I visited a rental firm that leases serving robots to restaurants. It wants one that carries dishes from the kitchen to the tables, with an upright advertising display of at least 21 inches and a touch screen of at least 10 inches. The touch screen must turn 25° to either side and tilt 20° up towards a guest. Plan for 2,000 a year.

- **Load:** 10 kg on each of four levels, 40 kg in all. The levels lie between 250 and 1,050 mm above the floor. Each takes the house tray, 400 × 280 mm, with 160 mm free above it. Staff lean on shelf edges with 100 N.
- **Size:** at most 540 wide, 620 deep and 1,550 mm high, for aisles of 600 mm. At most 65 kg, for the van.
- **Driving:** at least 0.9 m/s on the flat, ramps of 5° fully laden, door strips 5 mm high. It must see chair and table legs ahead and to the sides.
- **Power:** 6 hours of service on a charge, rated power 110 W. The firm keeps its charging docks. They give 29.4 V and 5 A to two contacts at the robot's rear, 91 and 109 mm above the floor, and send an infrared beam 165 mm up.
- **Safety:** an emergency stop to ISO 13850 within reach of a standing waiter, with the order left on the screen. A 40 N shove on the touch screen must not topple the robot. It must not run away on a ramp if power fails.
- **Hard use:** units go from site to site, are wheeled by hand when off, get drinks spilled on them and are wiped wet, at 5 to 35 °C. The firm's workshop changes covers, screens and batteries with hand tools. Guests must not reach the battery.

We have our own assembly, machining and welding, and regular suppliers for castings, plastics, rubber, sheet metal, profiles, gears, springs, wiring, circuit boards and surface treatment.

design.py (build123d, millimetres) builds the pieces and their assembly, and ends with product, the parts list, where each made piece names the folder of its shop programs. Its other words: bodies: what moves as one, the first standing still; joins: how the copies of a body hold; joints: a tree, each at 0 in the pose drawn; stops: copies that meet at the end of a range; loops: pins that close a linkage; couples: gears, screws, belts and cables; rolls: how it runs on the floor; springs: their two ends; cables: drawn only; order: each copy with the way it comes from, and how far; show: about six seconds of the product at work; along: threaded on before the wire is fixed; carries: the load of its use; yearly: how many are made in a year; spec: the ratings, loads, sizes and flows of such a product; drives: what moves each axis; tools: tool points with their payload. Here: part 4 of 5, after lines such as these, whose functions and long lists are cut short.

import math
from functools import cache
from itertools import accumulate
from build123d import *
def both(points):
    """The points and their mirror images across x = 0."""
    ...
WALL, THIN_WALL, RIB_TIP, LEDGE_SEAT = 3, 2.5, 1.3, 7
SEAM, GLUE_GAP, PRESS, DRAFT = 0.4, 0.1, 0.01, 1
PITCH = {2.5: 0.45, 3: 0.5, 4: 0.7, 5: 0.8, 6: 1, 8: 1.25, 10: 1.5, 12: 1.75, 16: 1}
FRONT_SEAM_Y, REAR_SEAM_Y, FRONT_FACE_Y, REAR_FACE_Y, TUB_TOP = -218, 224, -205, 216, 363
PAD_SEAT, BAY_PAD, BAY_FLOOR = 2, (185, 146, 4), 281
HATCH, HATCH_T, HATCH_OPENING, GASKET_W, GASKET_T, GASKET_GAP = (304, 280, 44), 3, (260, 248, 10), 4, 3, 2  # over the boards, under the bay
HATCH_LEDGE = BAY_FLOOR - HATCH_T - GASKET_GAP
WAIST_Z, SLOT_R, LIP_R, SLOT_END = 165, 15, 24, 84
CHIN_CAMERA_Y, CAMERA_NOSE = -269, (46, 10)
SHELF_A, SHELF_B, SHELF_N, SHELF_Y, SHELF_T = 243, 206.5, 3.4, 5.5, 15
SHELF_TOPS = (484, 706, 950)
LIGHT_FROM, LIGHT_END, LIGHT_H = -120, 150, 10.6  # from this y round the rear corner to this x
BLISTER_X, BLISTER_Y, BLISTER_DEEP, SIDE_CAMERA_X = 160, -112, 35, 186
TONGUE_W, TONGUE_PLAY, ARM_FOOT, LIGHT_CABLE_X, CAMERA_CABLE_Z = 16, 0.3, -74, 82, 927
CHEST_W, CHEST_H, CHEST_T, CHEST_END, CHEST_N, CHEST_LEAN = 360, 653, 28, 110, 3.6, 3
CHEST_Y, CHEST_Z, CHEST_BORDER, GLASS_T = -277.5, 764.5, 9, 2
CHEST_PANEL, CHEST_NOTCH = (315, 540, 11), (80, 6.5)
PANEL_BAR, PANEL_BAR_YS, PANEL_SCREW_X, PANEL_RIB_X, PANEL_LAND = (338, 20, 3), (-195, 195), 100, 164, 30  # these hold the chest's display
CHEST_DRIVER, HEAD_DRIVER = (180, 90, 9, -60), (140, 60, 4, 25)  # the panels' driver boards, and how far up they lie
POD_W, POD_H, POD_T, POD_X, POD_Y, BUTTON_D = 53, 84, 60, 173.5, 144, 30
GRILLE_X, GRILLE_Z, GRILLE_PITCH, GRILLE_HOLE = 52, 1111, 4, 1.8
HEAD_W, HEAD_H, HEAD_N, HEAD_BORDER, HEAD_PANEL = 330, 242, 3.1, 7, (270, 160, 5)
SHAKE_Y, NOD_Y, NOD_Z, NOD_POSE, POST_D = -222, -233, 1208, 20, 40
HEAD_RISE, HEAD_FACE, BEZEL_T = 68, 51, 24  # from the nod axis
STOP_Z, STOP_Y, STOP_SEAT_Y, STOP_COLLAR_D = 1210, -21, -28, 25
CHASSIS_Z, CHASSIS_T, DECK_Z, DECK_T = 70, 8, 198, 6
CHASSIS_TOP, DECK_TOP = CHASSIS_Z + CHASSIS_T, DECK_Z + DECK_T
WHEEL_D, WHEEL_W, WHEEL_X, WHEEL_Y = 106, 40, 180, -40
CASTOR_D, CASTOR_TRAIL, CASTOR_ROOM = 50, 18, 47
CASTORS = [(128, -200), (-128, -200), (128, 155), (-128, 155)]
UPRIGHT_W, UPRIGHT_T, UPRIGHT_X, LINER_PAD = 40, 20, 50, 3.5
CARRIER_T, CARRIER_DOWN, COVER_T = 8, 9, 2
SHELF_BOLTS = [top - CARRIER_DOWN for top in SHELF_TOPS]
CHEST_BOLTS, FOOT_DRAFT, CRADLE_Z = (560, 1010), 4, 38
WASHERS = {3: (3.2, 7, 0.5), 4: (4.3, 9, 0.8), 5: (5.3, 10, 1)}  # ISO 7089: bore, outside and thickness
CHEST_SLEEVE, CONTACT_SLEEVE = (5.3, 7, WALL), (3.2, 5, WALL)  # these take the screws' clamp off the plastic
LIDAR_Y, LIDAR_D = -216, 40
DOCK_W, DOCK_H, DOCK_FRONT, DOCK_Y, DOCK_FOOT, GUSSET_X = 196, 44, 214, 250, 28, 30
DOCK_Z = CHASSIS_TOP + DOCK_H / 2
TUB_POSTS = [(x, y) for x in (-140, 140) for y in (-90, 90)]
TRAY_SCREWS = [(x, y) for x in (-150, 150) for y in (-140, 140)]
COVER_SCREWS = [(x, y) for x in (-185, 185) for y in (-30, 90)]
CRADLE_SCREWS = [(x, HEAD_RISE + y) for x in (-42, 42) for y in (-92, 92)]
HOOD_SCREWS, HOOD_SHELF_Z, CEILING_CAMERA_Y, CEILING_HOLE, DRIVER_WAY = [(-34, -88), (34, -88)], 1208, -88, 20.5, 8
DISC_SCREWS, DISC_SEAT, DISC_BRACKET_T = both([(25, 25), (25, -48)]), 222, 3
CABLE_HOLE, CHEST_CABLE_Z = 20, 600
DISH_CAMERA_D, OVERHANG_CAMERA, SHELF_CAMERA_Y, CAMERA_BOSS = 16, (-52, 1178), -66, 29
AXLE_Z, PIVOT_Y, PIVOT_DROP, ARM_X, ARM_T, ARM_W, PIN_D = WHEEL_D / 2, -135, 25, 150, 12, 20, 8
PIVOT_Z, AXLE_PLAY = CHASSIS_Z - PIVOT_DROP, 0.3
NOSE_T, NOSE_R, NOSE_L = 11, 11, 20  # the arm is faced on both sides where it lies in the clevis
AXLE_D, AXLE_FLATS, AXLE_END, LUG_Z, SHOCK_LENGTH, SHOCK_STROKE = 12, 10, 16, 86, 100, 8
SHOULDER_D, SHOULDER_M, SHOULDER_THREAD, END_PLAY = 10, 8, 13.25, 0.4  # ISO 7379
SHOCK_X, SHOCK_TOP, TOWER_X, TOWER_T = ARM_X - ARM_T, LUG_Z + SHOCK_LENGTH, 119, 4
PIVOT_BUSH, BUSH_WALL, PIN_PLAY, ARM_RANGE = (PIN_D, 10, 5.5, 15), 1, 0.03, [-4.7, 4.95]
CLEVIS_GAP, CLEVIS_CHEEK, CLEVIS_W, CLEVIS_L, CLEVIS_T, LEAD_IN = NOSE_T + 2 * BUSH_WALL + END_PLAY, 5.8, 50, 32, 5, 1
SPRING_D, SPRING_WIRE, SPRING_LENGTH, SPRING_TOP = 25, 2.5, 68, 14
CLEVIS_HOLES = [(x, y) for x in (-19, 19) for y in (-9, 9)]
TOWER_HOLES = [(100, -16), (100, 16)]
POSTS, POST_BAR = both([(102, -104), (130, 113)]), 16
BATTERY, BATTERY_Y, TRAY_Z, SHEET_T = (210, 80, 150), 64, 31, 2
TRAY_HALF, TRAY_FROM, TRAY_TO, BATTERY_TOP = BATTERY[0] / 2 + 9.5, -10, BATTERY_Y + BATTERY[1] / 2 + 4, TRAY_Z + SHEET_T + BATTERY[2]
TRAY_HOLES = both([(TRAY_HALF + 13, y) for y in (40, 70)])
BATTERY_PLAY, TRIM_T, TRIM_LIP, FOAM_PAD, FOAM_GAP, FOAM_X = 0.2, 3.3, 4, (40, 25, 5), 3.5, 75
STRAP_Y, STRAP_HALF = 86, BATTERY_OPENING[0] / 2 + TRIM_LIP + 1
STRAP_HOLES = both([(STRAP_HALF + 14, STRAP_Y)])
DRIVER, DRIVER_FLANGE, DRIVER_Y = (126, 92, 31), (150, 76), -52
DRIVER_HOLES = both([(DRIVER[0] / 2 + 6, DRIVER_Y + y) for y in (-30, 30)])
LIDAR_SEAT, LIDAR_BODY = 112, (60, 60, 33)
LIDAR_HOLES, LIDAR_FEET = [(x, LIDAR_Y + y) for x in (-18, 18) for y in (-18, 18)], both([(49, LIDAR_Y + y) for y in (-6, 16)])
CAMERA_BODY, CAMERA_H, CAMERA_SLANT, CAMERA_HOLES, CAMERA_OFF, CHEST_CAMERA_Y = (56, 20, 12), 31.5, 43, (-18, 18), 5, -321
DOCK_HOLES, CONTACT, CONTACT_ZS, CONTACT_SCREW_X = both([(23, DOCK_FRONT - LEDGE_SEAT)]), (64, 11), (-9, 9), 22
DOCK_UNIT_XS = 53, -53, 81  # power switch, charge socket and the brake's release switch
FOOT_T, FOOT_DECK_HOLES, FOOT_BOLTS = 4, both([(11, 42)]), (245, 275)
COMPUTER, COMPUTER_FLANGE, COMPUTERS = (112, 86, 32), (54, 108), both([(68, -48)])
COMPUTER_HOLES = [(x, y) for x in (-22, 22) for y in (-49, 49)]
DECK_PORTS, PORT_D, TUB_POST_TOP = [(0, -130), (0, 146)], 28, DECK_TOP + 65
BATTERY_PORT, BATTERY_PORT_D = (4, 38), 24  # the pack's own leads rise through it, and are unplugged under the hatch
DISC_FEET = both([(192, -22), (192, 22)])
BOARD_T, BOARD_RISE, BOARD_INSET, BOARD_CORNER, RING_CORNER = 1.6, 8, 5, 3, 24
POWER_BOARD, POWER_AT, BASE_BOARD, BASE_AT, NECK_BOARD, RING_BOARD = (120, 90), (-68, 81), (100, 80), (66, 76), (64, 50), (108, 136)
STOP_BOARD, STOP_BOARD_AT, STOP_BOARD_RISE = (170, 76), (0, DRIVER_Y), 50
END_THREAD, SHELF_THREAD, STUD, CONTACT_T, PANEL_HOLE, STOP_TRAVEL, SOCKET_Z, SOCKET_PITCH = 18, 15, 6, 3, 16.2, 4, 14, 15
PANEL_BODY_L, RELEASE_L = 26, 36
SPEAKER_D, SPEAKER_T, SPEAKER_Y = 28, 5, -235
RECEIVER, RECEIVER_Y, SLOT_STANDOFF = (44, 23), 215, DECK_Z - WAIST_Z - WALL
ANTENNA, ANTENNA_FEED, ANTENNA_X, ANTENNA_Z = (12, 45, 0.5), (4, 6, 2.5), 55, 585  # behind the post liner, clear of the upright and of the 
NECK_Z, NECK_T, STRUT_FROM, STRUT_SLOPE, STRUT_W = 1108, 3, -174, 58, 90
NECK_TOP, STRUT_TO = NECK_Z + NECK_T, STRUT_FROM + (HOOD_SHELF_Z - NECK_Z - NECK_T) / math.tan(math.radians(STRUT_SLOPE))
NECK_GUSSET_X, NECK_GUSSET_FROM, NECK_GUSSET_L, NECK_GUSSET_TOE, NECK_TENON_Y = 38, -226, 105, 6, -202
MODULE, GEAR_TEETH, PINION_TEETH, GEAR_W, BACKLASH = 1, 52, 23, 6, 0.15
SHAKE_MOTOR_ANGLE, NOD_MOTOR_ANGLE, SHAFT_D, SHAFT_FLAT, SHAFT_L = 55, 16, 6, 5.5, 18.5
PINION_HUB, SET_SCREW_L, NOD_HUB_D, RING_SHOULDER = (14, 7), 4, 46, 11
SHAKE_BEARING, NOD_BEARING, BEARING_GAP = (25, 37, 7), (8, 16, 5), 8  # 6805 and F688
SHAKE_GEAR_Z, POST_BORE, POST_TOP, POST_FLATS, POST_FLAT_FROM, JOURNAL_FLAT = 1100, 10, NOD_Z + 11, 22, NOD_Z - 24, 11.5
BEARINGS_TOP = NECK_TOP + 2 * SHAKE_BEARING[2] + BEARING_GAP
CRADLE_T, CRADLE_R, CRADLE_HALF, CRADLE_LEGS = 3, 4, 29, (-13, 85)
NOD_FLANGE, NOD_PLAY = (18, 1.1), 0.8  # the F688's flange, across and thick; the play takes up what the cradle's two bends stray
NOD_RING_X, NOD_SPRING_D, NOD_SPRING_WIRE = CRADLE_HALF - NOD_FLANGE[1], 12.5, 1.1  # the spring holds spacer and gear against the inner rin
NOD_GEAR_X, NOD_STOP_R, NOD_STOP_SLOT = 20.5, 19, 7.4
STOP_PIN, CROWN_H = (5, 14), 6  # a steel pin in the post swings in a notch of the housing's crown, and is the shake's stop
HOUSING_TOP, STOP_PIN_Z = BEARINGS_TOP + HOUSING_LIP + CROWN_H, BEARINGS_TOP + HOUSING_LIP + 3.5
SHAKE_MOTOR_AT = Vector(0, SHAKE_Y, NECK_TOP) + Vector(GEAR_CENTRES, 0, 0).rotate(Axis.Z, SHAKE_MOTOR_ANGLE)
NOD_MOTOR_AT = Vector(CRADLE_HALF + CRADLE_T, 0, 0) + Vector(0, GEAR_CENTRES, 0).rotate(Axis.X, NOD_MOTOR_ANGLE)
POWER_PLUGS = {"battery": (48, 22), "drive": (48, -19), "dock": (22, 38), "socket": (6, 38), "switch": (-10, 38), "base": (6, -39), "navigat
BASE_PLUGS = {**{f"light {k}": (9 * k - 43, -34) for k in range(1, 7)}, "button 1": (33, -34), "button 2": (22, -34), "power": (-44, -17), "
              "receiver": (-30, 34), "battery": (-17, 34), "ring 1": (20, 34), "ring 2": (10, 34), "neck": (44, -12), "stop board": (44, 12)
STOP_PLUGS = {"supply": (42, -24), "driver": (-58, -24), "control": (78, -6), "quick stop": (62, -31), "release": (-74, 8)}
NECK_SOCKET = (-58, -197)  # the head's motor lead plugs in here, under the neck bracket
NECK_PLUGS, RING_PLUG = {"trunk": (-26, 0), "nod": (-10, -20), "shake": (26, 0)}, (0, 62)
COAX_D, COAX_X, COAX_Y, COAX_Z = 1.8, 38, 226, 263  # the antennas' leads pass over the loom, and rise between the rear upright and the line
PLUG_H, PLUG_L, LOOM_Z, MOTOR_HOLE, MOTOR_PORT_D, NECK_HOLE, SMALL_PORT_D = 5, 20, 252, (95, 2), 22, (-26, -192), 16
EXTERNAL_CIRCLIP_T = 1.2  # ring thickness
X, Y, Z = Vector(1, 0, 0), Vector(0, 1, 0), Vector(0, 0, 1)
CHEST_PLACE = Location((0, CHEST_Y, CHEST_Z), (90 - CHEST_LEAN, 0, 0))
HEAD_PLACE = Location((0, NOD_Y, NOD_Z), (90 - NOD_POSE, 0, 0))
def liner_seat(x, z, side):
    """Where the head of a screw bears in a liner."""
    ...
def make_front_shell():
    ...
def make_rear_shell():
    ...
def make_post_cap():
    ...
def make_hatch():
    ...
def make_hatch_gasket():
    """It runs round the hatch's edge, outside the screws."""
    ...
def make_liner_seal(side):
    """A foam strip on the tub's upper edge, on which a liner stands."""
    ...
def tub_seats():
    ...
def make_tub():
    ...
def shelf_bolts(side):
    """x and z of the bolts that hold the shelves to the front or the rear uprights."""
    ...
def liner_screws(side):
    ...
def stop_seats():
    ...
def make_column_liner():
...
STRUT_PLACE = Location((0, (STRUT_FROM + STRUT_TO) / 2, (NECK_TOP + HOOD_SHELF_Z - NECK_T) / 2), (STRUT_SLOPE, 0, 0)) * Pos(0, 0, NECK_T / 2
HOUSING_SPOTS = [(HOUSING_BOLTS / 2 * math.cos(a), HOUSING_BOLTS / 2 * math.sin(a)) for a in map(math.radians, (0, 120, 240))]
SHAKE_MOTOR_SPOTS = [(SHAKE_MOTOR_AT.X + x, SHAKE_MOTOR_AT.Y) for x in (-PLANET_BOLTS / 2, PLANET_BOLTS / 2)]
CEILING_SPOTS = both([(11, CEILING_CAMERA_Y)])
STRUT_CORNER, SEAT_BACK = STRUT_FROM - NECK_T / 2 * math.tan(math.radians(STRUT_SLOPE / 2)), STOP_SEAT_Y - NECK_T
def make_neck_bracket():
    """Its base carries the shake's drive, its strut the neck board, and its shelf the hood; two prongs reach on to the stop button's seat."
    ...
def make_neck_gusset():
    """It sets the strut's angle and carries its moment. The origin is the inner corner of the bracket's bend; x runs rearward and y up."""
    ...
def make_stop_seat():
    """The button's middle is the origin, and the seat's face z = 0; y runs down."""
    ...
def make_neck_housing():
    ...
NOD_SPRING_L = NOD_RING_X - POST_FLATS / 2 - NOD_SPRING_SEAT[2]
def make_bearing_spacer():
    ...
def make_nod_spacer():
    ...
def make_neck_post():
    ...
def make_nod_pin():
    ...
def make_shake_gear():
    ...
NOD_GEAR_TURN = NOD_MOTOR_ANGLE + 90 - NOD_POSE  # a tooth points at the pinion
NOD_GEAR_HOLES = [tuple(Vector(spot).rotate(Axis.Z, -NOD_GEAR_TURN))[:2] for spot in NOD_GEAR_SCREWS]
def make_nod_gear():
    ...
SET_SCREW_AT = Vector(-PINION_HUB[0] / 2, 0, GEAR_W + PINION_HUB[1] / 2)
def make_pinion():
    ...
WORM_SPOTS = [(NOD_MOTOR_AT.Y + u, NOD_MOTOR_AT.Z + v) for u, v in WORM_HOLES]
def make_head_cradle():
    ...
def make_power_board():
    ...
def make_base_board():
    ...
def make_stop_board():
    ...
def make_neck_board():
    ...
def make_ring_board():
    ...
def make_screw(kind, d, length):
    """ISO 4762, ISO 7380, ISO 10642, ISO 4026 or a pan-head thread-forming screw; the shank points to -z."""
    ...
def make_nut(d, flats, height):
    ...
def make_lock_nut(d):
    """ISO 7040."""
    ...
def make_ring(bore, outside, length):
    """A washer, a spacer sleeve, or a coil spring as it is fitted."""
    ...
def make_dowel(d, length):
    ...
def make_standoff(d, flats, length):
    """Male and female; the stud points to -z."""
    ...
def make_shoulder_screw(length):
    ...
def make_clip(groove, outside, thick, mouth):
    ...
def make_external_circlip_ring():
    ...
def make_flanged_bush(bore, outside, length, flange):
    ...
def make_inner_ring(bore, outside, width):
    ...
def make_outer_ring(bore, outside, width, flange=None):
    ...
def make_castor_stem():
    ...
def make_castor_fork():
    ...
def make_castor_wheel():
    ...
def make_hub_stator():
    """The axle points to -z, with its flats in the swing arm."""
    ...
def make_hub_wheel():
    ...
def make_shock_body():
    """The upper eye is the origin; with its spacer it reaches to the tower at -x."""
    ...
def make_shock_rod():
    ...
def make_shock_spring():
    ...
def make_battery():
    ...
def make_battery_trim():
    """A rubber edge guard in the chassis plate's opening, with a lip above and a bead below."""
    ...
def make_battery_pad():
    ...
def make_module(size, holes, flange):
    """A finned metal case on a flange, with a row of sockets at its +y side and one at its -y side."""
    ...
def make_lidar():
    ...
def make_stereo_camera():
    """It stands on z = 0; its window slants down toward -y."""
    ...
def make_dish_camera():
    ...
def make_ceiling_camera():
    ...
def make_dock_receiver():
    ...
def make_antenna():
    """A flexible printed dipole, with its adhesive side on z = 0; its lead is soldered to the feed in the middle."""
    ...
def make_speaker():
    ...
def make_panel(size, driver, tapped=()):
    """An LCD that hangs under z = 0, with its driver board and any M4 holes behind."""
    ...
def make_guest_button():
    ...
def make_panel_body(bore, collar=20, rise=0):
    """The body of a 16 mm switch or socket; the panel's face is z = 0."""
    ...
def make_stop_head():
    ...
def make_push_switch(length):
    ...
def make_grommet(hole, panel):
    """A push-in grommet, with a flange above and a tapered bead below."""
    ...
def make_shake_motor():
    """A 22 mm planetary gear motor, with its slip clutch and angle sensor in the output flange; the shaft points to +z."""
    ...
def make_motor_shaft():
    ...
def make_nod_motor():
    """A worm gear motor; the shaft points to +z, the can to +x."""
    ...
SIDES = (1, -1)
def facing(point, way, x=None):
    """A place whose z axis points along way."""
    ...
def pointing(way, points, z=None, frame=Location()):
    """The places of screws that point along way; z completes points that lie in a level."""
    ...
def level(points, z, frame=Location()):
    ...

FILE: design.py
def outward(x, y, z):
    """A place on each side, with its z axis pointing outward and its x axis rearward."""
    return [facing((side * x, y, z), X * side, Y) for side in SIDES]


TURNS = [Rot(0, 0, 0), Rot(0, 0, 180)]
PIVOTS = [Vector(side * ARM_X, PIVOT_Y, PIVOT_Z) for side in SIDES]
PIVOT_PINS = [facing(pivot + X * side * (CLEVIS_GAP / 2 + CLEVIS_CHEEK), X * side, Y * side) for pivot, side in zip(PIVOTS, SIDES)]
HUBS = outward(WHEEL_X, WHEEL_Y, AXLE_Z)
SHOCKS = [Pos(side * SHOCK_X, WHEEL_Y, SHOCK_TOP) * turn for side, turn in zip(SIDES, TURNS)]
CASTOR_AXLES = [Vector(x, y + CASTOR_TRAIL, CASTOR_D / 2) for x, y in CASTORS]
FEET = [Pos(x, y - math.copysign(UPRIGHT_T / 2, y), DECK_TOP) * TURNS[y > 0] for x, y in UPRIGHTS]
WAIST = Pos(0, 0, WAIST_Z)
DISCS = [WAIST * Rot(0, 0, side * 90) for side in SIDES]
RING_BOARDS = [turn * facing((DISC_SEAT - BOARD_T, 0, WAIST_Z), X, Y) for turn in TURNS]
BOARD_Z = DECK_TOP + BOARD_RISE
POWER_PLACE, BASE_PLACE, NECK_BOARD_PLACE = Pos(*POWER_AT, BOARD_Z), Pos(*BASE_AT, BOARD_Z), STRUT_PLACE * Pos(0, 0, BOARD_RISE)
STOP_BOARD_PLACE = Pos(*STOP_BOARD_AT, CHASSIS_TOP + STOP_BOARD_RISE)
SHELVES = [Pos(0, SHELF_Y, top) for top in SHELF_TOPS]
CARRIERS = [shelf * Pos(0, 0, -CARRIER_DOWN) for shelf in SHELVES]
EDGE_LIGHTS = [shelf * Pos(0, 0, (LIGHT_H - GLUE_GAP) / 2 - SHELF_T + GLUE_GAP / 2) * Rot(0, angle, 0) for shelf in SHELVES for angle in (0, 180)]
BELLY = SHELVES[2] * Pos(0, 0, -SHELF_T)
BUSHES = [facing((x, face, z), -Y * side) for side, face in ((-1, FRONT_FACE_Y), (1, REAR_FACE_Y)) for x, z in shelf_bolts(side)]
ANTENNAS = [facing((side * ANTENNA_X, REAR_FACE_Y + WALL + GLUE_GAP, ANTENNA_Z), Y, X) for side in SIDES]
PODS = [CHEST_PLACE * Pos(0, POD_Y, -CHEST_T / 2) * turn * Pos(POD_X, 0, 0) for turn in TURNS]
STEREO_CAMERAS = [Pos(0, CHIN_CAMERA_Y, LIDAR_SEAT),
                  CHEST_PLACE * facing((0, CHEST_CAMERA_Y + CAMERA_H, WALL - CHEST_T + CAMERA_OFF + CAMERA_BODY[1] / 2), -Y, -X),
                  *[CARRIERS[2] * facing((side * SIDE_CAMERA_X, BLISTER_Y, -CARRIER_T / 2), -Z, -Y * side) for side in SIDES]]
SWITCH_PLACE, SOCKET_PLACE, RELEASE_PLACE = (facing((x, DOCK_Y, DOCK_Z), Y) for x in DOCK_UNIT_XS)
STOP_PLACE, STOP_SEAT_PLACE = (facing((0, y, STOP_Z), Y, X) for y in (STOP_Y, STOP_SEAT_Y))
PANELS = [(SWITCH_PLACE, WALL), (SOCKET_PLACE, WALL), (RELEASE_PLACE, WALL), (STOP_SEAT_PLACE, NECK_T), (facing((*NECK_SOCKET, NECK_Z), -Z), NECK_T)]
NECK, NECK_SOCKET_PLACE = Pos(0, SHAKE_Y, 0), PANELS[-1][0]
SHAKE_BEARINGS = [NECK * Pos(0, 0, z) for z in (NECK_TOP, BEARINGS_TOP - SHAKE_BEARING[2])]
NOD_BEARINGS = outward(NOD_RING_X, NOD_Y, NOD_Z)
NOD_PIN = facing(((NOD_PLAY - NOD_GRIP) / 2, NOD_Y, NOD_Z), -X, Y)
NOD_GEAR = facing((NOD_GEAR_X, NOD_Y, NOD_Z), X, Y) * Rot(0, 0, NOD_GEAR_TURN)
NOD_MESH = Y.rotate(Axis.X, NOD_MOTOR_ANGLE)
SHAKE_SHAFT = facing(SHAKE_MOTOR_AT, -Z, X.rotate(Axis.Z, SHAKE_MOTOR_ANGLE))
NOD_SHAFT = HEAD_PLACE * facing(NOD_MOTOR_AT, -X, NOD_MESH)
PINIONS = [SHAKE_SHAFT * Pos(0, 0, NECK_TOP - SHAKE_GEAR_Z - GEAR_W), NOD_SHAFT * Pos(0, 0, NOD_MOTOR_AT.X - NOD_GEAR_X - GEAR_W)]
CLIPS = [pin * Pos(0, 0, -grip - 0.75) for pin, grip in zip([*PIVOT_PINS, NOD_PIN], (PIVOT_GRIP, PIVOT_GRIP, NOD_GRIP))]

COVER_SEATS = {"Skirt": pointing(Z, skirt_seats(-1) + skirt_seats(1)), "Rim": pointing(Z, rim_seats(-1) + rim_seats(1))}
CHEST_SEATS = pointing(*chest_feet()[::-1], frame=CHEST_PLACE)
CONTACT_SEATS = [facing((x, DOCK_Y - WALL, z), -Y) for x, z in CONTACT_SPOTS]


def raised(places, by):
    return [place * Pos(0, 0, by) for place in places]


# Screws that clamp metal on metal go in with threadlocker, which no join names
# Those that bear on ABS go in dry: M4 at 0.5 N m, M3 at 0.2 N m
CAP, BUTTON, SUNK, SET, TAPPING = "ISO4762", "ISO7380", "ISO10642", "ISO4026", "TAPPING"
SCREWS = {
    "Clevis screw": (CAP, 5, 12, pointing(Z, both([(ARM_X + x, PIVOT_Y + y) for x, y in CLEVIS_HOLES]), CHASSIS_Z - CLEVIS_T)),
    "Stop board screw": (BUTTON, 3, 6, pointing(-Z, board_holes(STOP_BOARD), BOARD_T, STOP_BOARD_PLACE)),
    "Tower screw": (CAP, 5, 12, pointing(-Z, both([(x, WHEEL_Y + y) for x, y in TOWER_HOLES]), CHASSIS_TOP + TOWER_T)),
    "Battery tray screw": (BUTTON, 4, 8, pointing(Z, TRAY_HOLES, CHASSIS_Z - SHEET_T)),
    "Chassis screw": (BUTTON, 4, 8, pointing(-Z, STRAP_HOLES + DRIVER_HOLES + LIDAR_FEET, CHASSIS_TOP + SHEET_T) + pointing(-Z, DOCK_HOLES, CHASSIS_TOP + WALL - 0.05)),
    "Lidar screw": (BUTTON, 3, 6, pointing(Z, LIDAR_HOLES + CHIN_CAMERA_HOLES, LIDAR_SEAT - SHEET_T)),
    "Contact screw": (SUNK, 3, 12, pointing(-Y, [(x, DOCK_Y + CONTACT_T, z) for x, z in CONTACT_SPOTS])),
    "Post screw": (CAP, 6, 20, pointing(Z, POSTS, CHASSIS_Z)),
    "Upright screw": (CAP, 6, 16, pointing(Z, UPRIGHTS, DECK_Z)),
    "Foot screw": (CAP, 5, 10, pointing(-Z, FOOT_SPOTS, DECK_TOP + FOOT_T)),
    "Foot bolt": (CAP, 5, 16, [place for foot in FEET for place in pointing(-Y, [(0, FOOT_T, z - DECK_TOP) for z in FOOT_BOLTS], frame=foot)]),
    "Slot screw": (BUTTON, 4, 12, pointing(Z, SLOT_SPOTS, WAIST_Z - WALL)),
    "Deck bolt": (CAP, 6, 16, pointing(-Z, POSTS, DECK_TOP)),
    "Board screw": (BUTTON, 3, 6, pointing(-Z, BOARD_SPOTS, BOARD_Z + BOARD_T)),
    "Deck screw": (BUTTON, 4, 8, pointing(-Z, COMPUTER_SPOTS, DECK_TOP + SHEET_T) + pointing(-Z, DISC_FEET, DECK_TOP + DISC_BRACKET_T)),
    "Disc screw": (TAPPING, 2.9, 13, [place for board in RING_BOARDS for place in pointing(Z, DISC_SCREWS, -DISC_BRACKET_T, board)]),
    "Hatch screw": (SUNK, 4, 20, pointing(-Z, TUB_POSTS, BAY_FLOOR)),
    "Housing screw": (SUNK, 3, 8, pointing(Z, HOUSING_SPOTS, NECK_Z, NECK)),
    "Shake motor screw": (BUTTON, 2.5, 6, pointing(Z, SHAKE_MOTOR_SPOTS, NECK_Z)),
    "Neck board screw": (BUTTON, 3, 6, pointing(-Z, board_holes(NECK_BOARD), BOARD_T, NECK_BOARD_PLACE)),
    "Ceiling camera screw": (BUTTON, 3, 8, pointing(Z, CEILING_SPOTS, HOOD_SHELF_Z - NECK_T)),
    "Neck bolt": (CAP, 6, 16, pointing(-Z, UPRIGHTS[:2], NECK_TOP)),
    "Hood screw": (TAPPING, 2.9, 13, pointing(Z, HOOD_SCREWS, HOOD_SHELF_Z - NECK_T)),
    "Nod gear screw": (SUNK, 4, 25, pointing(-Z, NOD_GEAR_HOLES[1:], GEAR_W, NOD_GEAR)),
    "Nod stop screw": (CAP, 4, 25, pointing(-Z, NOD_GEAR_HOLES[:1], GEAR_W, NOD_GEAR)),
    "Pinion screw": (SET, 3, SET_SCREW_L, [pinion * facing((SHAFT_D / 2 - SHAFT_FLAT - SET_SCREW_L, 0, SET_SCREW_AT.Z), -X) for pinion in PINIONS]),
    "Nod motor screw": (BUTTON, 3, 6, pointing(X, [(CRADLE_HALF, y, z) for y, z in WORM_SPOTS], frame=HEAD_PLACE)),
    "Cradle screw": (TAPPING, 2.9, 9.5, pointing(Z, CRADLE_SCREWS, CRADLE_Z - CRADLE_T, HEAD_PLACE)),
    "Head screw": (TAPPING, 2.9, 13, pointing(Z, head_seats(), frame=HEAD_PLACE)),
    "Shelf arm screw": (SUNK, 5, 16, pointing(-Z, SHELF_ARM_SPOTS, CARRIER_T / 2, CARRIERS[2])),
    "Side camera screw": (SUNK, 3, 12, pointing(-Z, SIDE_CAMERA_SPOTS, CARRIER_T / 2, CARRIERS[2])),
    "Tray screw": (SUNK, 3, 8, [place for shelf in SHELVES for place in pointing(-Z, TRAY_SCREWS, -PAD_SEAT, shelf)]),
    "Cover screw": (SUNK, 3, 8, [place for shelf in SHELVES[:2] for place in pointing(Z, COVER_SCREWS, -SHELF_T, shelf)]),
    "Shelf housing screw": (BUTTON, 3, 8, pointing(Z, belly_seats(), frame=BELLY)),
    "Shelf bolt": (CAP, 5, 40, [bush * facing((0, 0, -LINER_PAD - UPRIGHT_T), -Z) for bush in BUSHES]),
    "Liner screw": (TAPPING, 2.9, 13, [place for side in (-1, 1) for place in pointing(Y * side, [liner_seat(x, z, side) for x, z in liner_screws(side)])]),
    "Stop seat screw": (BUTTON, 3, 6, pointing(-Y, stop_seats())),
    "Tub screw": (SUNK, 3, 16, pointing(Y, tub_seats())),
    "Skirt screw": (BUTTON, 4, 10, raised(COVER_SEATS["Skirt"], WASHERS[4][2])),
    "Rim screw": (BUTTON, 4, 10, raised(COVER_SEATS["Rim"], WASHERS[4][2])),
    "Chest camera screw": (SUNK, 3, 8, pointing(Z, CHEST_CAMERA_SPOTS, -CHEST_T, CHEST_PLACE)),
    "Chest screw": (TAPPING, 2.9, 13, pointing(Z, CHEST_SCREWS, -CHEST_T, CHEST_PLACE)),
    "Panel screw": (BUTTON, 4, 8, pointing(Z, PANEL_SCREWS, PANEL_BAR_Z, CHEST_PLACE)),
    "Pod screw": (TAPPING, 2.9, 13, pointing(-Z, POD_SCREWS, WALL - CHEST_T, CHEST_PLACE)),
    "Chest bolt": (CAP, 5, 16, raised(CHEST_SEATS, WASHERS[5][2])),
}


def screws(name):
    *size, places = SCREWS[name]
    screw = make_screw(*size)
    return [place * screw for place in places]


def placed(piece, places):
    return [place * piece for place in places]


if __name__ == "__main__":
    assembly = Compound(children=[
        Location() * make_chassis_plate(),  # Chassis plate-1
        *placed(make_castor_stem(), level(CASTORS, CHASSIS_Z)),  # Castor stem
        *placed(make_castor_fork(), level(CASTORS, CHASSIS_Z)),  # Castor fork
        *placed(make_castor_wheel(), [facing(axle, X) for axle in CASTOR_AXLES]),  # Castor wheel
        *placed(make_lock_nut(10), level(CASTORS, CHASSIS_TOP)),  # Castor nut
        *placed(make_clevis(), [Pos(pivot) for pivot in PIVOTS]),  # Clevis
        *placed(make_swing_arm(), [facing(pivot, X, Y) for pivot in PIVOTS]),  # Swing arm
        *placed(make_flanged_bush(*PIVOT_BUSH), [facing(pivot + X * way * NOSE_T / 2, X * way) for pivot in PIVOTS for way in SIDES]),  # Pivot bush
        *placed(make_pivot_pin(), PIVOT_PINS),  # Pivot pin
        *placed(make_clip(6, 12, 0.7, 5.3), CLIPS),  # E-clip
        *placed(make_hub_stator(), HUBS),  # Hub stator
        *placed(make_hub_wheel(), HUBS),  # Hub wheel
        *placed(make_lock_nut(AXLE_D), [place * Rot(180, 0, 0) for place in outward(ARM_X - ARM_T / 2, WHEEL_Y, AXLE_Z)]),  # Axle nut
        *placed(make_shock_tower(), [Pos(0, WHEEL_Y) * turn for turn in TURNS]),  # Shock tower
        *placed(make_shock_body(), SHOCKS),  # Shock body
        *placed(make_shock_rod(), SHOCKS),  # Shock rod
        *placed(make_shock_spring(), [shock * Pos(0, 0, -SPRING_TOP - SPRING_LENGTH) for shock in SHOCKS]),  # Shock spring
        *placed(make_shoulder_screw(SHOCK_X + ARM_T // 2 - TOWER_X), outward(SHOCK_X + ARM_T / 2, WHEEL_Y, SHOCK_TOP)),  # Upper shock screw
        *placed(make_lock_nut(SHOULDER_M), [place * Rot(180, 0, 0) for place in outward(TOWER_X - TOWER_T, WHEEL_Y, SHOCK_TOP)]),  # Shock nut
        *placed(make_shoulder_screw(ARM_T), [place * Rot(180, 0, 0) for place in outward(SHOCK_X - ARM_T / 2, WHEEL_Y, LUG_Z)]),  # Lower shock screw
        Location() * make_battery_tray(),  # Battery tray-1
        Pos(0, BATTERY_Y, TRAY_Z + SHEET_T) * make_battery(),  # Battery-1
        Pos(0, BATTERY_Y, CHASSIS_Z) * make_battery_trim(),  # Battery trim-1
        Location() * make_battery_strap(),  # Battery strap-1
        *placed(make_battery_pad(), level(both([(FOAM_X, STRAP_Y)]), BATTERY_TOP + FOAM_GAP)),  # Battery pad
        Pos(0, DRIVER_Y, CHASSIS_TOP) * make_module(DRIVER, [(x, y - DRIVER_Y) for x, y in DRIVER_HOLES], DRIVER_FLANGE),  # Wheel driver-1
        *placed(make_standoff(3, 5.5, STOP_BOARD_RISE), level(STOP_BOARD_SPOTS, CHASSIS_TOP)),  # Stop board standoff
        STOP_BOARD_PLACE * make_stop_board(),  # Stop board-1
        Location() * make_lidar_bridge(),  # Lidar bridge-1
        Pos(0, LIDAR_Y, LIDAR_SEAT) * make_lidar(),  # Lidar-1
        *placed(make_stereo_camera(), STEREO_CAMERAS),  # Stereo camera
        Location() * make_dock_block(),  # Dock block-1
        *placed(make_dock_contact(), [facing((0, DOCK_Y, DOCK_Z + z), Y, X) for z in CONTACT_ZS]),  # Dock contact
        *placed(make_ring(*CONTACT_SLEEVE), raised(CONTACT_SEATS, -WALL)),  # Contact sleeve
        *placed(make_ring(*WASHERS[3]), CONTACT_SEATS),  # Contact washer
        *placed(make_lock_nut(3), raised(CONTACT_SEATS, WASHERS[3][2])),  # Contact nut
        SWITCH_PLACE * make_push_switch(PANEL_BODY_L),  # Power switch-1
        RELEASE_PLACE * make_push_switch(RELEASE_L),  # Release switch-1
        SOCKET_PLACE * make_panel_body(9),  # Charge socket-1
        NECK_SOCKET_PLACE * make_panel_body(9),  # Neck socket-1
        *placed(make_nut(16, 19, 3), [place * facing((0, 0, -wall), -Z) for place, wall in PANELS]),  # Panel nut
        *placed(make_post(), level(POSTS, CHASSIS_TOP)),  # Post
        Location() * make_deck(),  # Deck-1
        *placed(make_grommet(PORT_D, DECK_T), level(DECK_PORTS, DECK_Z)),  # Deck grommet
        Pos(*BATTERY_PORT, DECK_Z) * make_grommet(BATTERY_PORT_D, DECK_T),  # Battery grommet-1
        *placed(make_grommet(MOTOR_PORT_D, CHASSIS_T), level(both([MOTOR_HOLE]), CHASSIS_Z)),  # Motor grommet
        Pos(*NECK_HOLE, NECK_Z) * make_grommet(SMALL_PORT_D, NECK_T),  # Neck grommet-1
        *placed(make_front_upright(), level(UPRIGHTS[:2], DECK_TOP)),  # Front upright
        Pos(*UPRIGHTS[2], DECK_TOP) * make_rear_upright(),  # Rear upright-1
        *placed(make_upright_foot(), FEET),  # Upright foot
        *placed(make_standoff(4, 7, SLOT_STANDOFF), pointing(Z, SLOT_SPOTS, DECK_Z)),  # Slot standoff
        WAIST * make_slot_floor(),  # Slot floor-1
        WAIST * Rot(0, 180, 0) * make_slot_ceiling(),  # Slot ceiling-1
        *placed(make_rear_slot_liner(), [WAIST * Rot(0, 0, 180), WAIST * Rot(180, 0, 0)]),  # Rear slot liner
        Pos(0, RECEIVER_Y, WAIST_Z - SLOT_R) * make_dock_receiver(),  # Dock receiver-1
        *placed(make_standoff(3, 5.5, BOARD_RISE), level(BOARD_SPOTS, DECK_TOP) + level(board_holes(NECK_BOARD), 0, STRUT_PLACE)),  # Board standoff
        POWER_PLACE * make_power_board(),  # Power board-1
        BASE_PLACE * make_base_board(),  # Base board-1
        Pos(*COMPUTERS[0], DECK_TOP) * make_module(COMPUTER, COMPUTER_HOLES, COMPUTER_FLANGE),  # Navigation computer-1
        Pos(*COMPUTERS[1], DECK_TOP) * make_module(COMPUTER, COMPUTER_HOLES, COMPUTER_FLANGE),  # Interface computer-1
        *placed(make_disc_bracket(), TURNS),  # Disc bracket
        *placed(make_ring_board(), RING_BOARDS),  # Ring board
        *placed(make_side_disc(), DISCS),  # Side disc
        *placed(make_upper_light_arc(), DISCS),  # Upper light arc
        *placed(make_lower_light_arc(), DISCS),  # Lower light arc
        *placed(make_standoff(4, 7, TUB_POST_TOP - DECK_TOP), level(TUB_POSTS, DECK_TOP)),  # Tub standoff
        Location() * make_tub(),  # Tub-1
        Pos(0, 0, HATCH_LEDGE) * make_hatch_gasket(),  # Hatch gasket-1
        Pos(0, 0, TUB_TOP) * make_liner_seal(-1),  # Column seal-1
        Pos(0, 0, TUB_TOP) * make_liner_seal(1),  # Post seal-1
        Pos(0, 0, BAY_FLOOR - HATCH_T) * make_hatch(),  # Hatch-1
        Pos(0, 0, BAY_FLOOR) * make_bay_pad(),  # Bay pad-1
        Location() * make_neck_bracket(),  # Neck bracket-1
        *placed(make_neck_gusset(), [facing((side * NECK_GUSSET_X, STRUT_CORNER, NECK_TOP), X, Y) for side in SIDES]),  # Neck gusset
        STOP_SEAT_PLACE * make_stop_seat(),  # Stop seat-1
        NECK * Pos(0, 0, NECK_TOP) * make_neck_housing(),  # Neck housing-1
        *placed(make_outer_ring(*SHAKE_BEARING), SHAKE_BEARINGS),  # Shake outer ring
        *placed(make_inner_ring(*SHAKE_BEARING), SHAKE_BEARINGS),  # Shake inner ring
        NECK * Pos(0, 0, NECK_TOP + SHAKE_BEARING[2]) * make_bearing_spacer(),  # Bearing spacer-1
        facing(SHAKE_MOTOR_AT, -Z, X) * make_shake_motor(),  # Shake motor-1
        SHAKE_SHAFT * make_motor_shaft(),  # Shake shaft-1
        *placed(make_pinion(), PINIONS),  # Pinion
        NECK_BOARD_PLACE * make_neck_board(),  # Neck board-1
        Pos(0, CEILING_CAMERA_Y, HOOD_SHELF_Z) * make_ceiling_camera(),  # Ceiling camera-1
        Location() * make_hood(),  # Hood-1
        NECK * make_neck_post(),  # Neck post-1
        facing((0, SHAKE_Y - POST_D / 2 + STOP_PIN[1], STOP_PIN_Z), -Y) * make_dowel(*STOP_PIN),  # Shake stop pin-1
        NECK * Pos(0, 0, SHAKE_GEAR_Z) * make_shake_gear(),  # Shake gear-1
        NECK * Pos(0, 0, SHAKE_GEAR_Z - EXTERNAL_CIRCLIP_T) * make_external_circlip_ring(),  # Circlip-1
        NOD_GEAR * make_nod_gear(),  # Nod gear-1
        facing((-NOD_RING_X, NOD_Y, NOD_Z), X) * make_nod_spacer(),  # Nod spacer-1
        facing((-POST_FLATS / 2, NOD_Y, NOD_Z), -X) * make_ring(NOD_SPRING_D - 2 * NOD_SPRING_WIRE, NOD_SPRING_D, NOD_SPRING_L),  # Nod spring-1
        NOD_PIN * make_nod_pin(),  # Nod pin-1
        *placed(make_outer_ring(*NOD_BEARING, NOD_FLANGE), NOD_BEARINGS),  # Nod outer ring
        *placed(make_inner_ring(*NOD_BEARING), NOD_BEARINGS),  # Nod inner ring
        HEAD_PLACE * make_head_cradle(),  # Head cradle-1
        HEAD_PLACE * facing(NOD_MOTOR_AT, -X, Y) * make_nod_motor(),  # Nod motor-1
        NOD_SHAFT * make_motor_shaft(),  # Nod shaft-1
        HEAD_PLACE * make_head_bezel(),  # Head bezel-1
        HEAD_PLACE * make_head_glass(),  # Head glass-1
        HEAD_PLACE * Pos(0, HEAD_RISE, HEAD_FACE - GLASS_T) * make_panel(HEAD_PANEL, HEAD_DRIVER),  # Head panel-1
        HEAD_PLACE * make_head_back(),  # Head back-1
        Location() * make_column_liner(),  # Column liner-1
        STOP_SEAT_PLACE * make_panel_body(12, STOP_COLLAR_D, STOP_Y - STOP_SEAT_Y),  # Stop switch-1
        STOP_PLACE * make_stop_head(),  # Stop button-1
        *placed(make_dish_camera(), [Pos(0, *OVERHANG_CAMERA), BELLY * Pos(0, SHELF_CAMERA_Y, -CAMERA_BOSS)]),  # Dish camera
        Location() * make_post_liner(),  # Post liner-1
        *placed(make_antenna(), ANTENNAS),  # Antenna
        *placed(make_shelf_bush(), BUSHES),  # Shelf bush
        *placed(make_shelf_carrier(), CARRIERS),  # Shelf carrier
        *placed(make_shelf_arm(), [CARRIERS[2] * facing((side * UPRIGHT_X, 0, -CARRIER_T / 2), X, Y) for side in SIDES]),  # Shelf arm
        *placed(make_shelf_tray(), SHELVES),  # Shelf tray
        *placed(make_edge_diffuser(), EDGE_LIGHTS),  # Edge diffuser
        *placed(make_led_strip(), EDGE_LIGHTS),  # LED strip
        *placed(make_shelf_cover(), [shelf * Pos(0, 0, -SHELF_T) for shelf in SHELVES[:2]]),  # Shelf cover
        BELLY * make_shelf_housing(),  # Shelf housing-1
        *placed(make_shelf_pad(), [shelf * Pos(0, 0, -PAD_SEAT) for shelf in SHELVES]),  # Shelf pad
        Location() * make_front_shell(),  # Front shell-1
        *placed(make_speaker(), [facing((side * GRILLE_X, SPEAKER_Y, GRILLE_Z), Y) for side in SIDES]),  # Speaker
        Location() * make_rear_shell(),  # Rear shell-1
        Location() * make_post_cap(),  # Post cap-1
        Location() * make_front_skirt(),  # Front skirt-1
        Location() * make_rear_skirt(),  # Rear skirt-1
        Location() * make_front_rim(),  # Front rim-1

        Location() * make_rear_rim(),  # Rear rim-1
        *placed(make_ring(*WASHERS[4]), COVER_SEATS["Skirt"]),  # Skirt washer
        *placed(make_ring(*WASHERS[4]), COVER_SEATS["Rim"]),  # Rim washer
        CHEST_PLACE * make_chest_back(),  # Chest back-1
        *placed(make_ring(*CHEST_SLEEVE), raised(CHEST_SEATS, -WALL)),  # Chest sleeve
        *placed(make_ring(*WASHERS[5]), CHEST_SEATS),  # Chest washer
        CHEST_PLACE * make_chest_frame(),  # Chest frame-1
        CHEST_PLACE * make_chest_glass(),  # Chest glass-1
        CHEST_PLACE * Pos(0, 0, -GLASS_T) * make_panel(CHEST_PANEL, CHEST_DRIVER, PANEL_SCREWS),  # Chest panel-1
        CHEST_PLACE * make_chest_tape(),  # Chest tape-1
        *placed(make_panel_bar(), [CHEST_PLACE * Pos(0, y, PANEL_BAR_Z) for y in PANEL_BAR_YS]),  # Panel bar
        *placed(make_pod_front(), PODS),  # Pod front
        *placed(make_pod_back(), [pod * Rot(180, 0, 0) for pod in PODS]),  # Pod back
        *placed(make_guest_button(), [pod * facing((POD_W / 2, 0, 0), X) for pod in PODS]),  # Guest button
        *screws("Clevis screw"),  # Clevis screw
        *screws("Stop board screw"),  # Stop board screw
        *screws("Tower screw"),  # Tower screw
        *screws("Battery tray screw"),  # Battery tray screw
        *screws("Chassis screw"),  # Chassis screw
        *screws("Lidar screw"),  # Lidar screw
        *screws("Contact screw"),  # Contact screw
        *screws("Post screw"),  # Post screw
        *screws("Upright screw"),  # Upright screw
        *screws("Foot screw"),  # Foot screw
        *screws("Foot bolt"),  # Foot bolt
        *screws("Slot screw"),  # Slot screw
        *screws("Deck bolt"),  # Deck bolt
        *screws("Board screw"),  # Board screw
        *screws("Deck screw"),  # Deck screw
        *screws("Disc screw"),  # Disc screw
        *screws("Hatch screw"),  # Hatch screw
        *screws("Housing screw"),  # Housing screw
        *screws("Shake motor screw"),  # Shake motor screw
        *screws("Neck board screw"),  # Neck board screw
        *screws("Ceiling camera screw"),  # Ceiling camera screw
        *screws("Neck bolt"),  # Neck bolt
        *screws("Hood screw"),  # Hood screw
        *screws("Nod gear screw"),  # Nod gear screw
        *screws("Nod stop screw"),  # Nod stop screw
        *screws("Pinion screw"),  # Pinion screw
        *screws("Nod motor screw"),  # Nod motor screw
        *screws("Cradle screw"),  # Cradle screw
        *screws("Head screw"),  # Head screw
        *screws("Shelf arm screw"),  # Shelf arm screw
        *screws("Side camera screw"),  # Side camera screw
        *screws("Tray screw"),  # Tray screw
        *screws("Cover screw"),  # Cover screw
        *screws("Shelf housing screw"),  # Shelf housing screw
        *screws("Shelf bolt"),  # Shelf bolt
        *screws("Liner screw"),  # Liner screw
        *screws("Stop seat screw"),  # Stop seat screw
        *screws("Tub screw"),  # Tub screw
        *screws("Skirt screw"),  # Skirt screw
        *screws("Rim screw"),  # Rim screw
        *screws("Chest camera screw"),  # Chest camera screw
        *screws("Chest screw"),  # Chest screw
        *screws("Panel screw"),  # Panel screw
        *screws("Pod screw"),  # Pod screw
        *screws("Chest bolt"),  # Chest bolt
    ])


# Cables
# The leads of the shelves part at keyed in-line plugs behind the column liner, and those of the head under the neck post; every way that they pass takes the plug

def xyz(point):
    return [round(v, 4) for v in Vector(point)]


def cable(d, *corners, finish="black rubber"):
    """A cable through its corners, each bent to three diameters; a corner is a point of the frame, or a body and a point."""
    bodies, points = zip(*[(c[0], Vector(c[1])) if isinstance(c, tuple) and isinstance(c[0], str) else ("frame", Vector(c)) for c in corners])
    ways = [(b - a).normalized() for a, b in zip(points, points[1:])]
    through = [(bodies[0], points[0], ways[0])]
    for body, point, come, go in zip(bodies[1:], points[1:], ways, ways[1:]):
        back = 3.2 * d * math.tan(math.radians(come.get_angle(go)) / 2)
        through += [(body, point - come * back, come), (body, point + go * back, go)]
    return {"d": d, "finish": finish, "through": [[body, xyz(point), xyz(way)] for body, point, way in [*through, (bodies[-1], points[-1], ways[-1])]]}


def within(place, *points, body=None):
    spots = [(place * Pos(*point)).position for point in points]
    return [(body, spot) for spot in spots] if body else spots


def plug(place, spot, rise):
    """From a board's plug straight out."""
    return within(place, (*spot, BOARD_T + PLUG_H), (*spot, rise))


def power(name, z=LOOM_Z):
    return plug(POWER_PLACE, POWER_PLUGS[name], z - BOARD_Z)


def base(name, z=LOOM_Z):
    return plug(BASE_PLACE, BASE_PLUGS[name], z - BOARD_Z)


def stop_board(name, z=165):
    return plug(STOP_BOARD_PLACE, STOP_PLUGS[name], z - CHASSIS_TOP - STOP_BOARD_RISE)


def socket(at, size, z, number, side, out=18):
    """From a module's socket straight out; they are numbered from its middle."""
    return [(at[0] + number * SOCKET_PITCH, at[1] + side * (size[1] / 2 + more), z + SOCKET_Z) for more in (-1, out)]


def navigation(number, side):
    return socket(COMPUTERS[0], COMPUTER, DECK_TOP, number, side, 18 if side < 0 else PLUG_L + 13)


def interface(number, side):
    return socket(COMPUTERS[1], COMPUTER, DECK_TOP, number, side, 18 if side < 0 else PLUG_L + 13)


def driver(number, side, out=18):
    return socket((0, DRIVER_Y), DRIVER, CHASSIS_TOP, number, side, out)


def to_driver(name, z, number, side, out=18):
    """From the stop board over its edge and down to a socket of the wheel driver."""
    end, corner = driver(number, side, out)
    return [*stop_board(name, z), (*corner[:2], z), corner, end]


def port(side, x, y, top, bottom):
    """Down through the front or the rear grommet."""
    return [(x, DECK_PORTS[side > 0][1] + y, z) for z in (top, bottom)]


def riser(x, y, top):
    """Along under the tub and up the column."""
    return [(x, -160, LOOM_Z), (x, y, LOOM_Z), (x, y, top)]


def drop(corners):
    """From the loom down to a socket."""
    return [(*corners[1][:2], LOOM_Z), *corners[::-1]]


def to_antenna(corners, side):
    """From a socket over the loom, under the tub and up the rear post, and from the side to an antenna's feed."""
    x, y, _ = corners[1]
    feed = Vector(side * (ANTENNA_X - ANTENNA_FEED[0] / 2), REAR_FACE_Y + WALL + GLUE_GAP + ANTENNA_FEED[2] - COAX_D / 2, ANTENNA_Z)
    return [*corners, (x, y, COAX_Z), (side * COAX_X, DECK_PORTS[1][1], COAX_Z), (side * COAX_X, COAX_Y, COAX_Z), (side * COAX_X, feed.Y, feed.Z), feed]


def to_chest(x, y, rise, *points):
    return [*riser(x, y, CHEST_CABLE_Z + rise), *within(CHEST_PLACE, *points)]


def to_head(x, *points):
    """Up the neck post, and in a slack loop into the head."""
    return [("neck", (x, SHAKE_Y, POST_TOP + 18)), *within(HEAD_PLACE, *points, body="head")]


RED, CHEST_HOLE_Y, CAMERA_WAY = "red rubber", CHEST_CABLE_Z - CHEST_Z, SHELF_Y + BLISTER_Y

# Supply rails
# Battery, 25.9 V, fuse 30 A, 26 A at peak: its own lead (2 x 4 mm2) to the power board. Its second lead tells the base board its charge, current and temperature by CAN.
#   The dock contacts and the charge socket feed it 29.4 V and 5 A through a double diode and a fuse of 7.5 A. The base board reads the voltages of pack, dock and socket.
# System, 25.9 V, 4 A, fuse 7.5 A: from the battery through the relay that the power switch holds in.
# Drive, 25.9 V, 22 A at peak, 2 x 4 mm2: through the stop board's supply relay and changeover relay, of 30 A and 30 V DC, in series, to the wheel driver (2 x 15 A).
#   A third relay charges the driver through a resistor before the supply relay closes; with the drive off, nothing bridges a contact.
#   The base board measures the voltage behind each relay, and so finds a welded contact before each start, and a dead brake after each stop.
#   Each hub motor (4 A, 11 A at peak torque), with its Hall sensors and encoder, has one cable to that driver; the base board commands it by CAN.
# Brake, 17 A at most, 2 x 1.5 mm2: the changeover relay drops 0.1 s after the supply relay, and its break contact (20 A) lays 0.33 ohm across the dead driver's supply terminals.
#   The motors feed that resistor through the driver's diodes, and drag with 240 N at 1 m/s. The release switch opens this circuit: the robot is then wheeled by hand.
# 12 V A, fuse 4 A, 2.3 A at most: navigation computer, which feeds and reads the lidar, the four stereo cameras and the ceiling camera.
# 12 V B, fuse 4 A, 3.3 A at most: interface computer, which feeds the two displays, the two speakers and the two dish cameras.
#   Each of its two radios has a coaxial lead (RG178, 50 ohm) to an antenna in the rear post.
# 12 V C, fuse 3 A, 1.7 A at most: base board, with six shelf lights and two ring lights (a PTC of 0.35 A each), two guest buttons and the dock receiver at 5 V.
#   Its neck cable carries CAN, 12 V for the neck's controller (PTC), and 12 V from behind the stop button, through a diode, for the shake and the nod motor:
#   a bridge of 3.6 A (1.2 A stalled) and an input for the absolute angle each.
# Stop: the button's first contact cuts the neck's motors and at once trips the driver's quick stop, which brakes the wheels into the pack; 2 s later a timer drops all three relays.
#   A charger in the socket does the same. The second contact tells the base board, which closes the relays again only after a touch on the screen.
#   There is no fan and no friction brake, so that the robot is parked on the level; the nod motor's worm locks itself.
# Mean draw in service: 12 V A 18 W, B 27 W, C 6 W, converters 6 W, relays 3 W, wheels 15 W (moving for 60% of the time): 75 W, or 8.0 hours from 86% of 694 Wh.
CABLES = [
    cable(8, *power("battery"), *[(BATTERY_PORT[0] - 3, BATTERY_PORT[1], z) for z in (LOOM_Z, BATTERY_TOP + 4)], finish=RED),
    cable(3, *base("battery", 240), *[(BATTERY_PORT[0] + 5, BATTERY_PORT[1], z) for z in (240, BATTERY_TOP + 4)]),
    cable(3, *power("dock", 240), *port(1, 4, -7, 240, CONTACT_SPOTS[3][1]), *[(CONTACT_SPOTS[3][0], y, CONTACT_SPOTS[3][1]) for y in (170, DOCK_Y - 9)], finish=RED),
    cable(3, *power("dock", 244), *port(1, 8, -2, 244, CONTACT_SPOTS[0][1]), *[(CONTACT_SPOTS[0][0], y, CONTACT_SPOTS[0][1]) for y in (170, DOCK_Y - 9)]),
    cable(4, *power("socket"), *port(1, -5, 5, LOOM_Z, DOCK_Z), *within(SOCKET_PLACE, (0, 0, -80), (0, 0, -26))),
    cable(3, *power("switch", 258), *port(1, 1, 8, 258, DOCK_Z), *within(SWITCH_PLACE, (0, 0, -80), (0, 0, -26))),
    cable(3, *base("receiver", 240), *port(1, 7, 4, 240, 171), (14, 180, 171), (0, 196, 171), (0, RECEIVER_Y - RECEIVER[1] / 2, 171)),
    cable(8, *power("drive"), *port(-1, -4, 5, LOOM_Z, 165), *stop_board("supply")[::-1], finish=RED),
    cable(8, *to_driver("driver", 165, -2, -1, 30), finish=RED),
    cable(4, *base("stop board"), *port(-1, 8, 1, LOOM_Z, 175), *stop_board("control", 175)[::-1]),
    cable(3, *to_driver("quick stop", 150, 3, -1)),
    cable(5, *stop_board("release", 160), (-126, 4, 160), (-126, 97, 160), (-100, 128, 160), (RELEASE_PLACE.position.X - 22, 128, 130), *within(RELEASE_PLACE, (0, 0, -72), (0, 0, -RELEASE_L)), finish=RED),
    cable(4, *base("wheels"), *port(-1, 4, 7, LOOM_Z, CHASSIS_TOP + SOCKET_Z), driver(1, -1)[0]),
    *[cable(5, *driver(3 * side, 1), *[(side * MOTOR_HOLE[0], MOTOR_HOLE[1], z) for z in (CHASSIS_TOP + 18, 46)],
            *[(f"{hand} arm", (side * x, WHEEL_Y, AXLE_Z)) for x in (108, ARM_X - ARM_T / 2 - AXLE_END)]) for side, hand in zip(SIDES, ("left", "right"))],
    cable(4, *power("navigation"), *drop(navigation(-2, 1))),
    cable(4, *power("interface"), *drop(interface(0, 1))),
    cable(4, *power("base", 242), *base("power", 242)[::-1]),
    cable(3, *base("computer"), *drop(navigation(0, 1))),
    cable(4, *navigation(-3, 1), *interface(3, 1)[::-1]),
    *[cable(3, *base(f"ring {k}"), *within(board, (0, LOOM_Z - WAIST_Z, 4), (*RING_PLUG, 4))) for k, board in enumerate(RING_BOARDS, 1)],
    cable(4, *navigation(-3, -1), *port(-1, 6, -4, DECK_TOP + 18, LIDAR_SEAT + 14), (6, LIDAR_Y + LIDAR_BODY[1] / 2, LIDAR_SEAT + 14)),
    cable(4, *navigation(-2, -1), *port(-1, -3, -7, DECK_TOP + 22, LIDAR_SEAT + 6), (-46, -170, LIDAR_SEAT + 6), *within(STEREO_CAMERAS[0], (-46, CAMERA_OFF, 6), (-CAMERA_BODY[0] / 2, CAMERA_OFF, 6))),
    cable(3, *navigation(-1, -1), *to_chest(4, -215, 3, (4, CHEST_HOLE_Y + 2, -19), (4, CHEST_CAMERA_Y + CAMERA_H, -19))),
    cable(5, *interface(3, -1), *to_chest(-3, -215, -3, (-3, CHEST_HOLE_Y - 4, -18), (-3, CHEST_DRIVER[3] - CHEST_DRIVER[1] / 2, -18))),
    *[cable(3, *base(f"button {k}"), *to_chest(side * 7, -220, 0, (side * 7, CHEST_HOLE_Y - 1, -19), (side * 120, -120, -19), (side * 140, POD_Y + 14, -16), (side * (CHEST_W / 2 + 4), POD_Y + 14, -16),
                                               (side * (POD_X + POD_W / 2 - 9), POD_Y + 9, -16))) for k, side in enumerate(SIDES, 1)],
    *[cable(3, *base(f"light {2 * level + k}"), *riser(side * LIGHT_CABLE_X, -215 - 3 * level, SHELF_BOLTS[level]),
            *within(carrier, (side * LIGHT_CABLE_X, -197, 0), (side * 158, -183, 0), (side * 204, -149, 0), (side * 225, LIGHT_FROM + 4, 0)))
      for level, carrier in enumerate(CARRIERS) for k, side in enumerate(SIDES, 1)],
    *[cable(4, *navigation(number, -1), *riser(side * 14, -226, CAMERA_CABLE_Z - 45), (side * 2.6, -226, CAMERA_CABLE_Z + 1.5), (side * 2.6, CAMERA_WAY, CAMERA_CABLE_Z - 2), (side * 110, CAMERA_WAY, CAMERA_CABLE_Z - 2),
            (side * (SIDE_CAMERA_X - CAMERA_OFF - CAMERA_BODY[1] / 2), CAMERA_WAY, CAMERA_CABLE_Z + 4)) for number, side in enumerate(SIDES)],
    cable(3, *interface(2, -1), *riser(-19, -224, CAMERA_CABLE_Z - 55), (0, -221, CAMERA_CABLE_Z - 3), *within(BELLY, (0, SHELF_CAMERA_Y - DISH_CAMERA_D / 2, 13 - CAMERA_BOSS))),
    cable(5, *interface(1, -1), *riser(20, -218, 980), (1.7, SHAKE_Y, 1050), *to_head(1.7, (-10, 62, -6), (-12, 102, 0), (-48, 102, 8), (-48, 102, HEAD_FACE - GLASS_T - HEAD_PANEL[2] - HEAD_DRIVER[2]))),
    cable(4, *base("neck"), *riser(-25, -217, 1040), (-29, NECK_HOLE[1], 1085), (-29, NECK_HOLE[1], 1140), *plug(NECK_BOARD_PLACE, NECK_PLUGS["trunk"], 28)[::-1]),
    cable(3, *plug(NECK_BOARD_PLACE, NECK_PLUGS["nod"], 20), (-22, -200, 1148), *within(NECK_SOCKET_PLACE, (0, 0, -40), (0, 0, -26))),
    cable(3, *within(NECK_SOCKET_PLACE, (0, 0, 0), (0, 0, 23)), (-15, -204, 1080), (-2.8, SHAKE_Y, 1078),
          *to_head(-2.8, (8, 62, -10), (14, 134, 0), (44.5, 134, NOD_MOTOR_AT.Z), (44.5, NOD_MOTOR_AT.Y + 62.5, NOD_MOTOR_AT.Z))),
    cable(3, *plug(NECK_BOARD_PLACE, NECK_PLUGS["shake"], 20), SHAKE_MOTOR_AT + (4, 9.5, 44)),
    cable(4, *power("stop"), *riser(-76, -227, 1050), (-62, -128, 1160), (-54, -71, STOP_Z + 4), (-16, -66, STOP_Z + 3), (-2, STOP_SEAT_Y - PANEL_BODY_L, STOP_Z)),
    cable(4, *navigation(2, -1), *riser(76, -227, 1050), (62, -135, 1160), (55, -101, HOOD_SHELF_Z + 9), (15, CEILING_CAMERA_Y - 9, HOOD_SHELF_Z + 9)),
    cable(3, *interface(0, -1), *riser(-75, -219, 1050), (-54, -132, 1152), (-42, -62, 1190), (-DISH_CAMERA_D / 2, OVERHANG_CAMERA[0], OVERHANG_CAMERA[1] + 13)),
    *[cable(3, *interface(-1 - k, -1), *riser(side * 81, -226, 1096), (side * 76, -232, GRILLE_Z), (side * (GRILLE_X + SPEAKER_D / 2 - 2), SPEAKER_Y + 3, GRILLE_Z - 4)) for k, side in enumerate(SIDES)],
    *[cable(COAX_D, *to_antenna(interface(-2 - k, 1), side)) for k, side in enumerate(SIDES)],
]


def copies(name, count=None):
    return [f"{name}-{k + 1}" for k in range(count or len(SCREWS[name][3]))]


def pick(name, *numbers):
    return [f"{name}-{k}" for k in numbers]


def made(name, material, finish):
    return {name: {"folder": name.lower().replace(" ", "_"), "material": material, "finish": finish}}


def bought(name, sold_as, finish, material, grams, *threads, **more):
    return {name: {"bought": sold_as, "finish": finish, "material": material, "grams": grams, **more, **({"threads": list(threads)} if threads else {})}}


def thread(male, d, start, way, length):
    return {"male": male, "d": d, "pitch": PITCH[d], "from": xyz(start), "to": xyz(Vector(start) + way * length)}


def standoff(name, d, flats, length, grams):
    sold_as = f"threaded brass pillar M{d} x {length}, stud {STUD} long, hexagon {flats}"
    return bought(name, sold_as, "brass", "brass", grams, thread(True, d, (0, 0, 0), -Z, STUD), thread(False, d, (0, 0, length), -Z, min(length - 2, 12)))


def shoulder_screw(name, length):
    return bought(name, f"shoulder screw {SHOULDER_D} x {length}, M{SHOULDER_M}, ISO 7379", "blackened steel", "steel", 15 + 0.6 * length, thread(True, SHOULDER_M, (0, 0, -length), -Z, SHOULDER_THREAD))


WHITE, GREY, DARK, BLACK, LIGHT = "white plastic", "grey plastic", "#333437 plastic", "black plastic", "#40c8f0 plastic"
STEEL, GEAR_STEEL, ALUMINIUM, EXTRUDED, SHEET_ALUMINIUM = "mild steel S235", "alloy steel 42CrMo4", "aluminium 6061-T6", "aluminium 6063-T6", "aluminium 5052-H32"
MADE = [
    ("ABS", WHITE, ["Front shell", "Rear shell", "Front skirt", "Rear skirt", "Rear slot liner", "Side disc", "Chest frame", "Chest back", "Pod front", "Pod back", "Head bezel"]),
    ("ABS", GREY, ["Front rim", "Rear rim", "Slot floor", "Slot ceiling"]),
    ("ABS", DARK, ["Tub", "Column liner", "Post liner", "Post cap", "Hood", "Shelf tray", "Shelf cover", "Shelf housing", "Head back", "Dock block"]),
    ("PC", LIGHT, ["Upper light arc", "Lower light arc", "Edge diffuser"]),
    ("silicone", "#3c3d40 rubber", ["Shelf pad", "Bay pad"]),
    ("acetal (POM)", WHITE, ["Shake gear"]),
    (GEAR_STEEL, "blackened steel", ["Nod gear", "Pinion"]),
    (STEEL, "zinc steel", ["Chassis plate", "Deck", "Swing arm", "Shock tower", "Upright foot", "Battery tray", "Battery strap", "Lidar bridge", "Disc bracket", "Neck bracket", "Neck gusset", "Stop seat"]),
    ("stainless steel 303", "stainless steel", ["Pivot pin", "Nod pin"]),
    (ALUMINIUM, "aluminium", ["Post", "Shelf carrier", "Shelf arm", "Neck housing", "Bearing spacer", "Nod spacer"]),
    (ALUMINIUM, "black anodised", ["Neck post", "Shelf bush"]),
    (EXTRUDED, "aluminium", ["Front upright", "Rear upright", "Clevis"]),
    (SHEET_ALUMINIUM, "aluminium", ["Head cradle", "Hatch", "Panel bar"]),
    ("brass C260", "nickel", ["Dock contact"]),
    ("FR4", "green", ["Power board", "Base board", "Stop board", "Neck board"]),
    ("FR4", "white", ["Ring board"]),
]
CASTOR, HUB_MOTOR = "swivel castor 50 mm with M10 stem, polyurethane tread, 40 kg", "brushless hub motor 4 inch, 24 V 100 W, with Hall sensors, encoder and tyre"
SHOCK, STOP = "coil-over shock absorber 100 mm, stroke 16, spring 25 x 2.5 of 3.2 N/mm, free length 100", "emergency stop button 16 mm, 25 mm head on a 10 mm collar, twist release, 2 NC"
SHAKE_MOTOR = "planetary gear motor 22 mm, 12 V 3 W, 40 rpm, 0.5 N m, with slip clutch of 0.9 N m and absolute analogue angle sensor on its output, behind the clutch"
NOD_MOTOR = "worm gear motor 46 x 32, 12 V 4 W, 20 rpm, 0.7 N m, self-locking, with slip clutch of 1.3 N m and absolute analogue angle sensor on its output"
HEAD_DISPLAY, CHEST_DISPLAY = "touch display 11.6 inch, 12 V 5 W, with bonded cover glass", "display 23.8 inch, 12 V 22 W, with bonded cover glass"
NOD_BALLS, PANEL_THREAD = "flanged ball bearing F688ZZ, 8 x 16 x 5, flange 18 x 1.1", thread(True, 16, (0, 0, 0), -Z, 10)
PIECES = [
    *[made(name, material, finish) for material, finish, names in MADE for name in names],
    *[{name: {"bought": f"{kind} {'' if kind == TAPPING else 'M'}{d}x{length}"}} for name, (kind, d, length, _) in SCREWS.items() if name not in ("Hatch screw", "Tub screw")],
    bought("Tub screw", "countersunk thread-forming screw for plastics 3 x 16", "blackened steel", "steel", 0.7, thread(True, 3, (0, 0, -2), -Z, 14) | {"pitch": -1.3}),
    bought("Hatch screw", "countersunk sealing screw M4 x 20, with O-ring under the head", "stainless steel", "stainless steel", 2.2, thread(True, 4, (0, 0, -2.5), -Z, 17.5)),
    *[{f"{name} washer": {"bought": f"ISO7089 M{d}"}} for name, d in (("Contact", 3), ("Skirt", 4), ("Rim", 4), ("Chest", 5))],
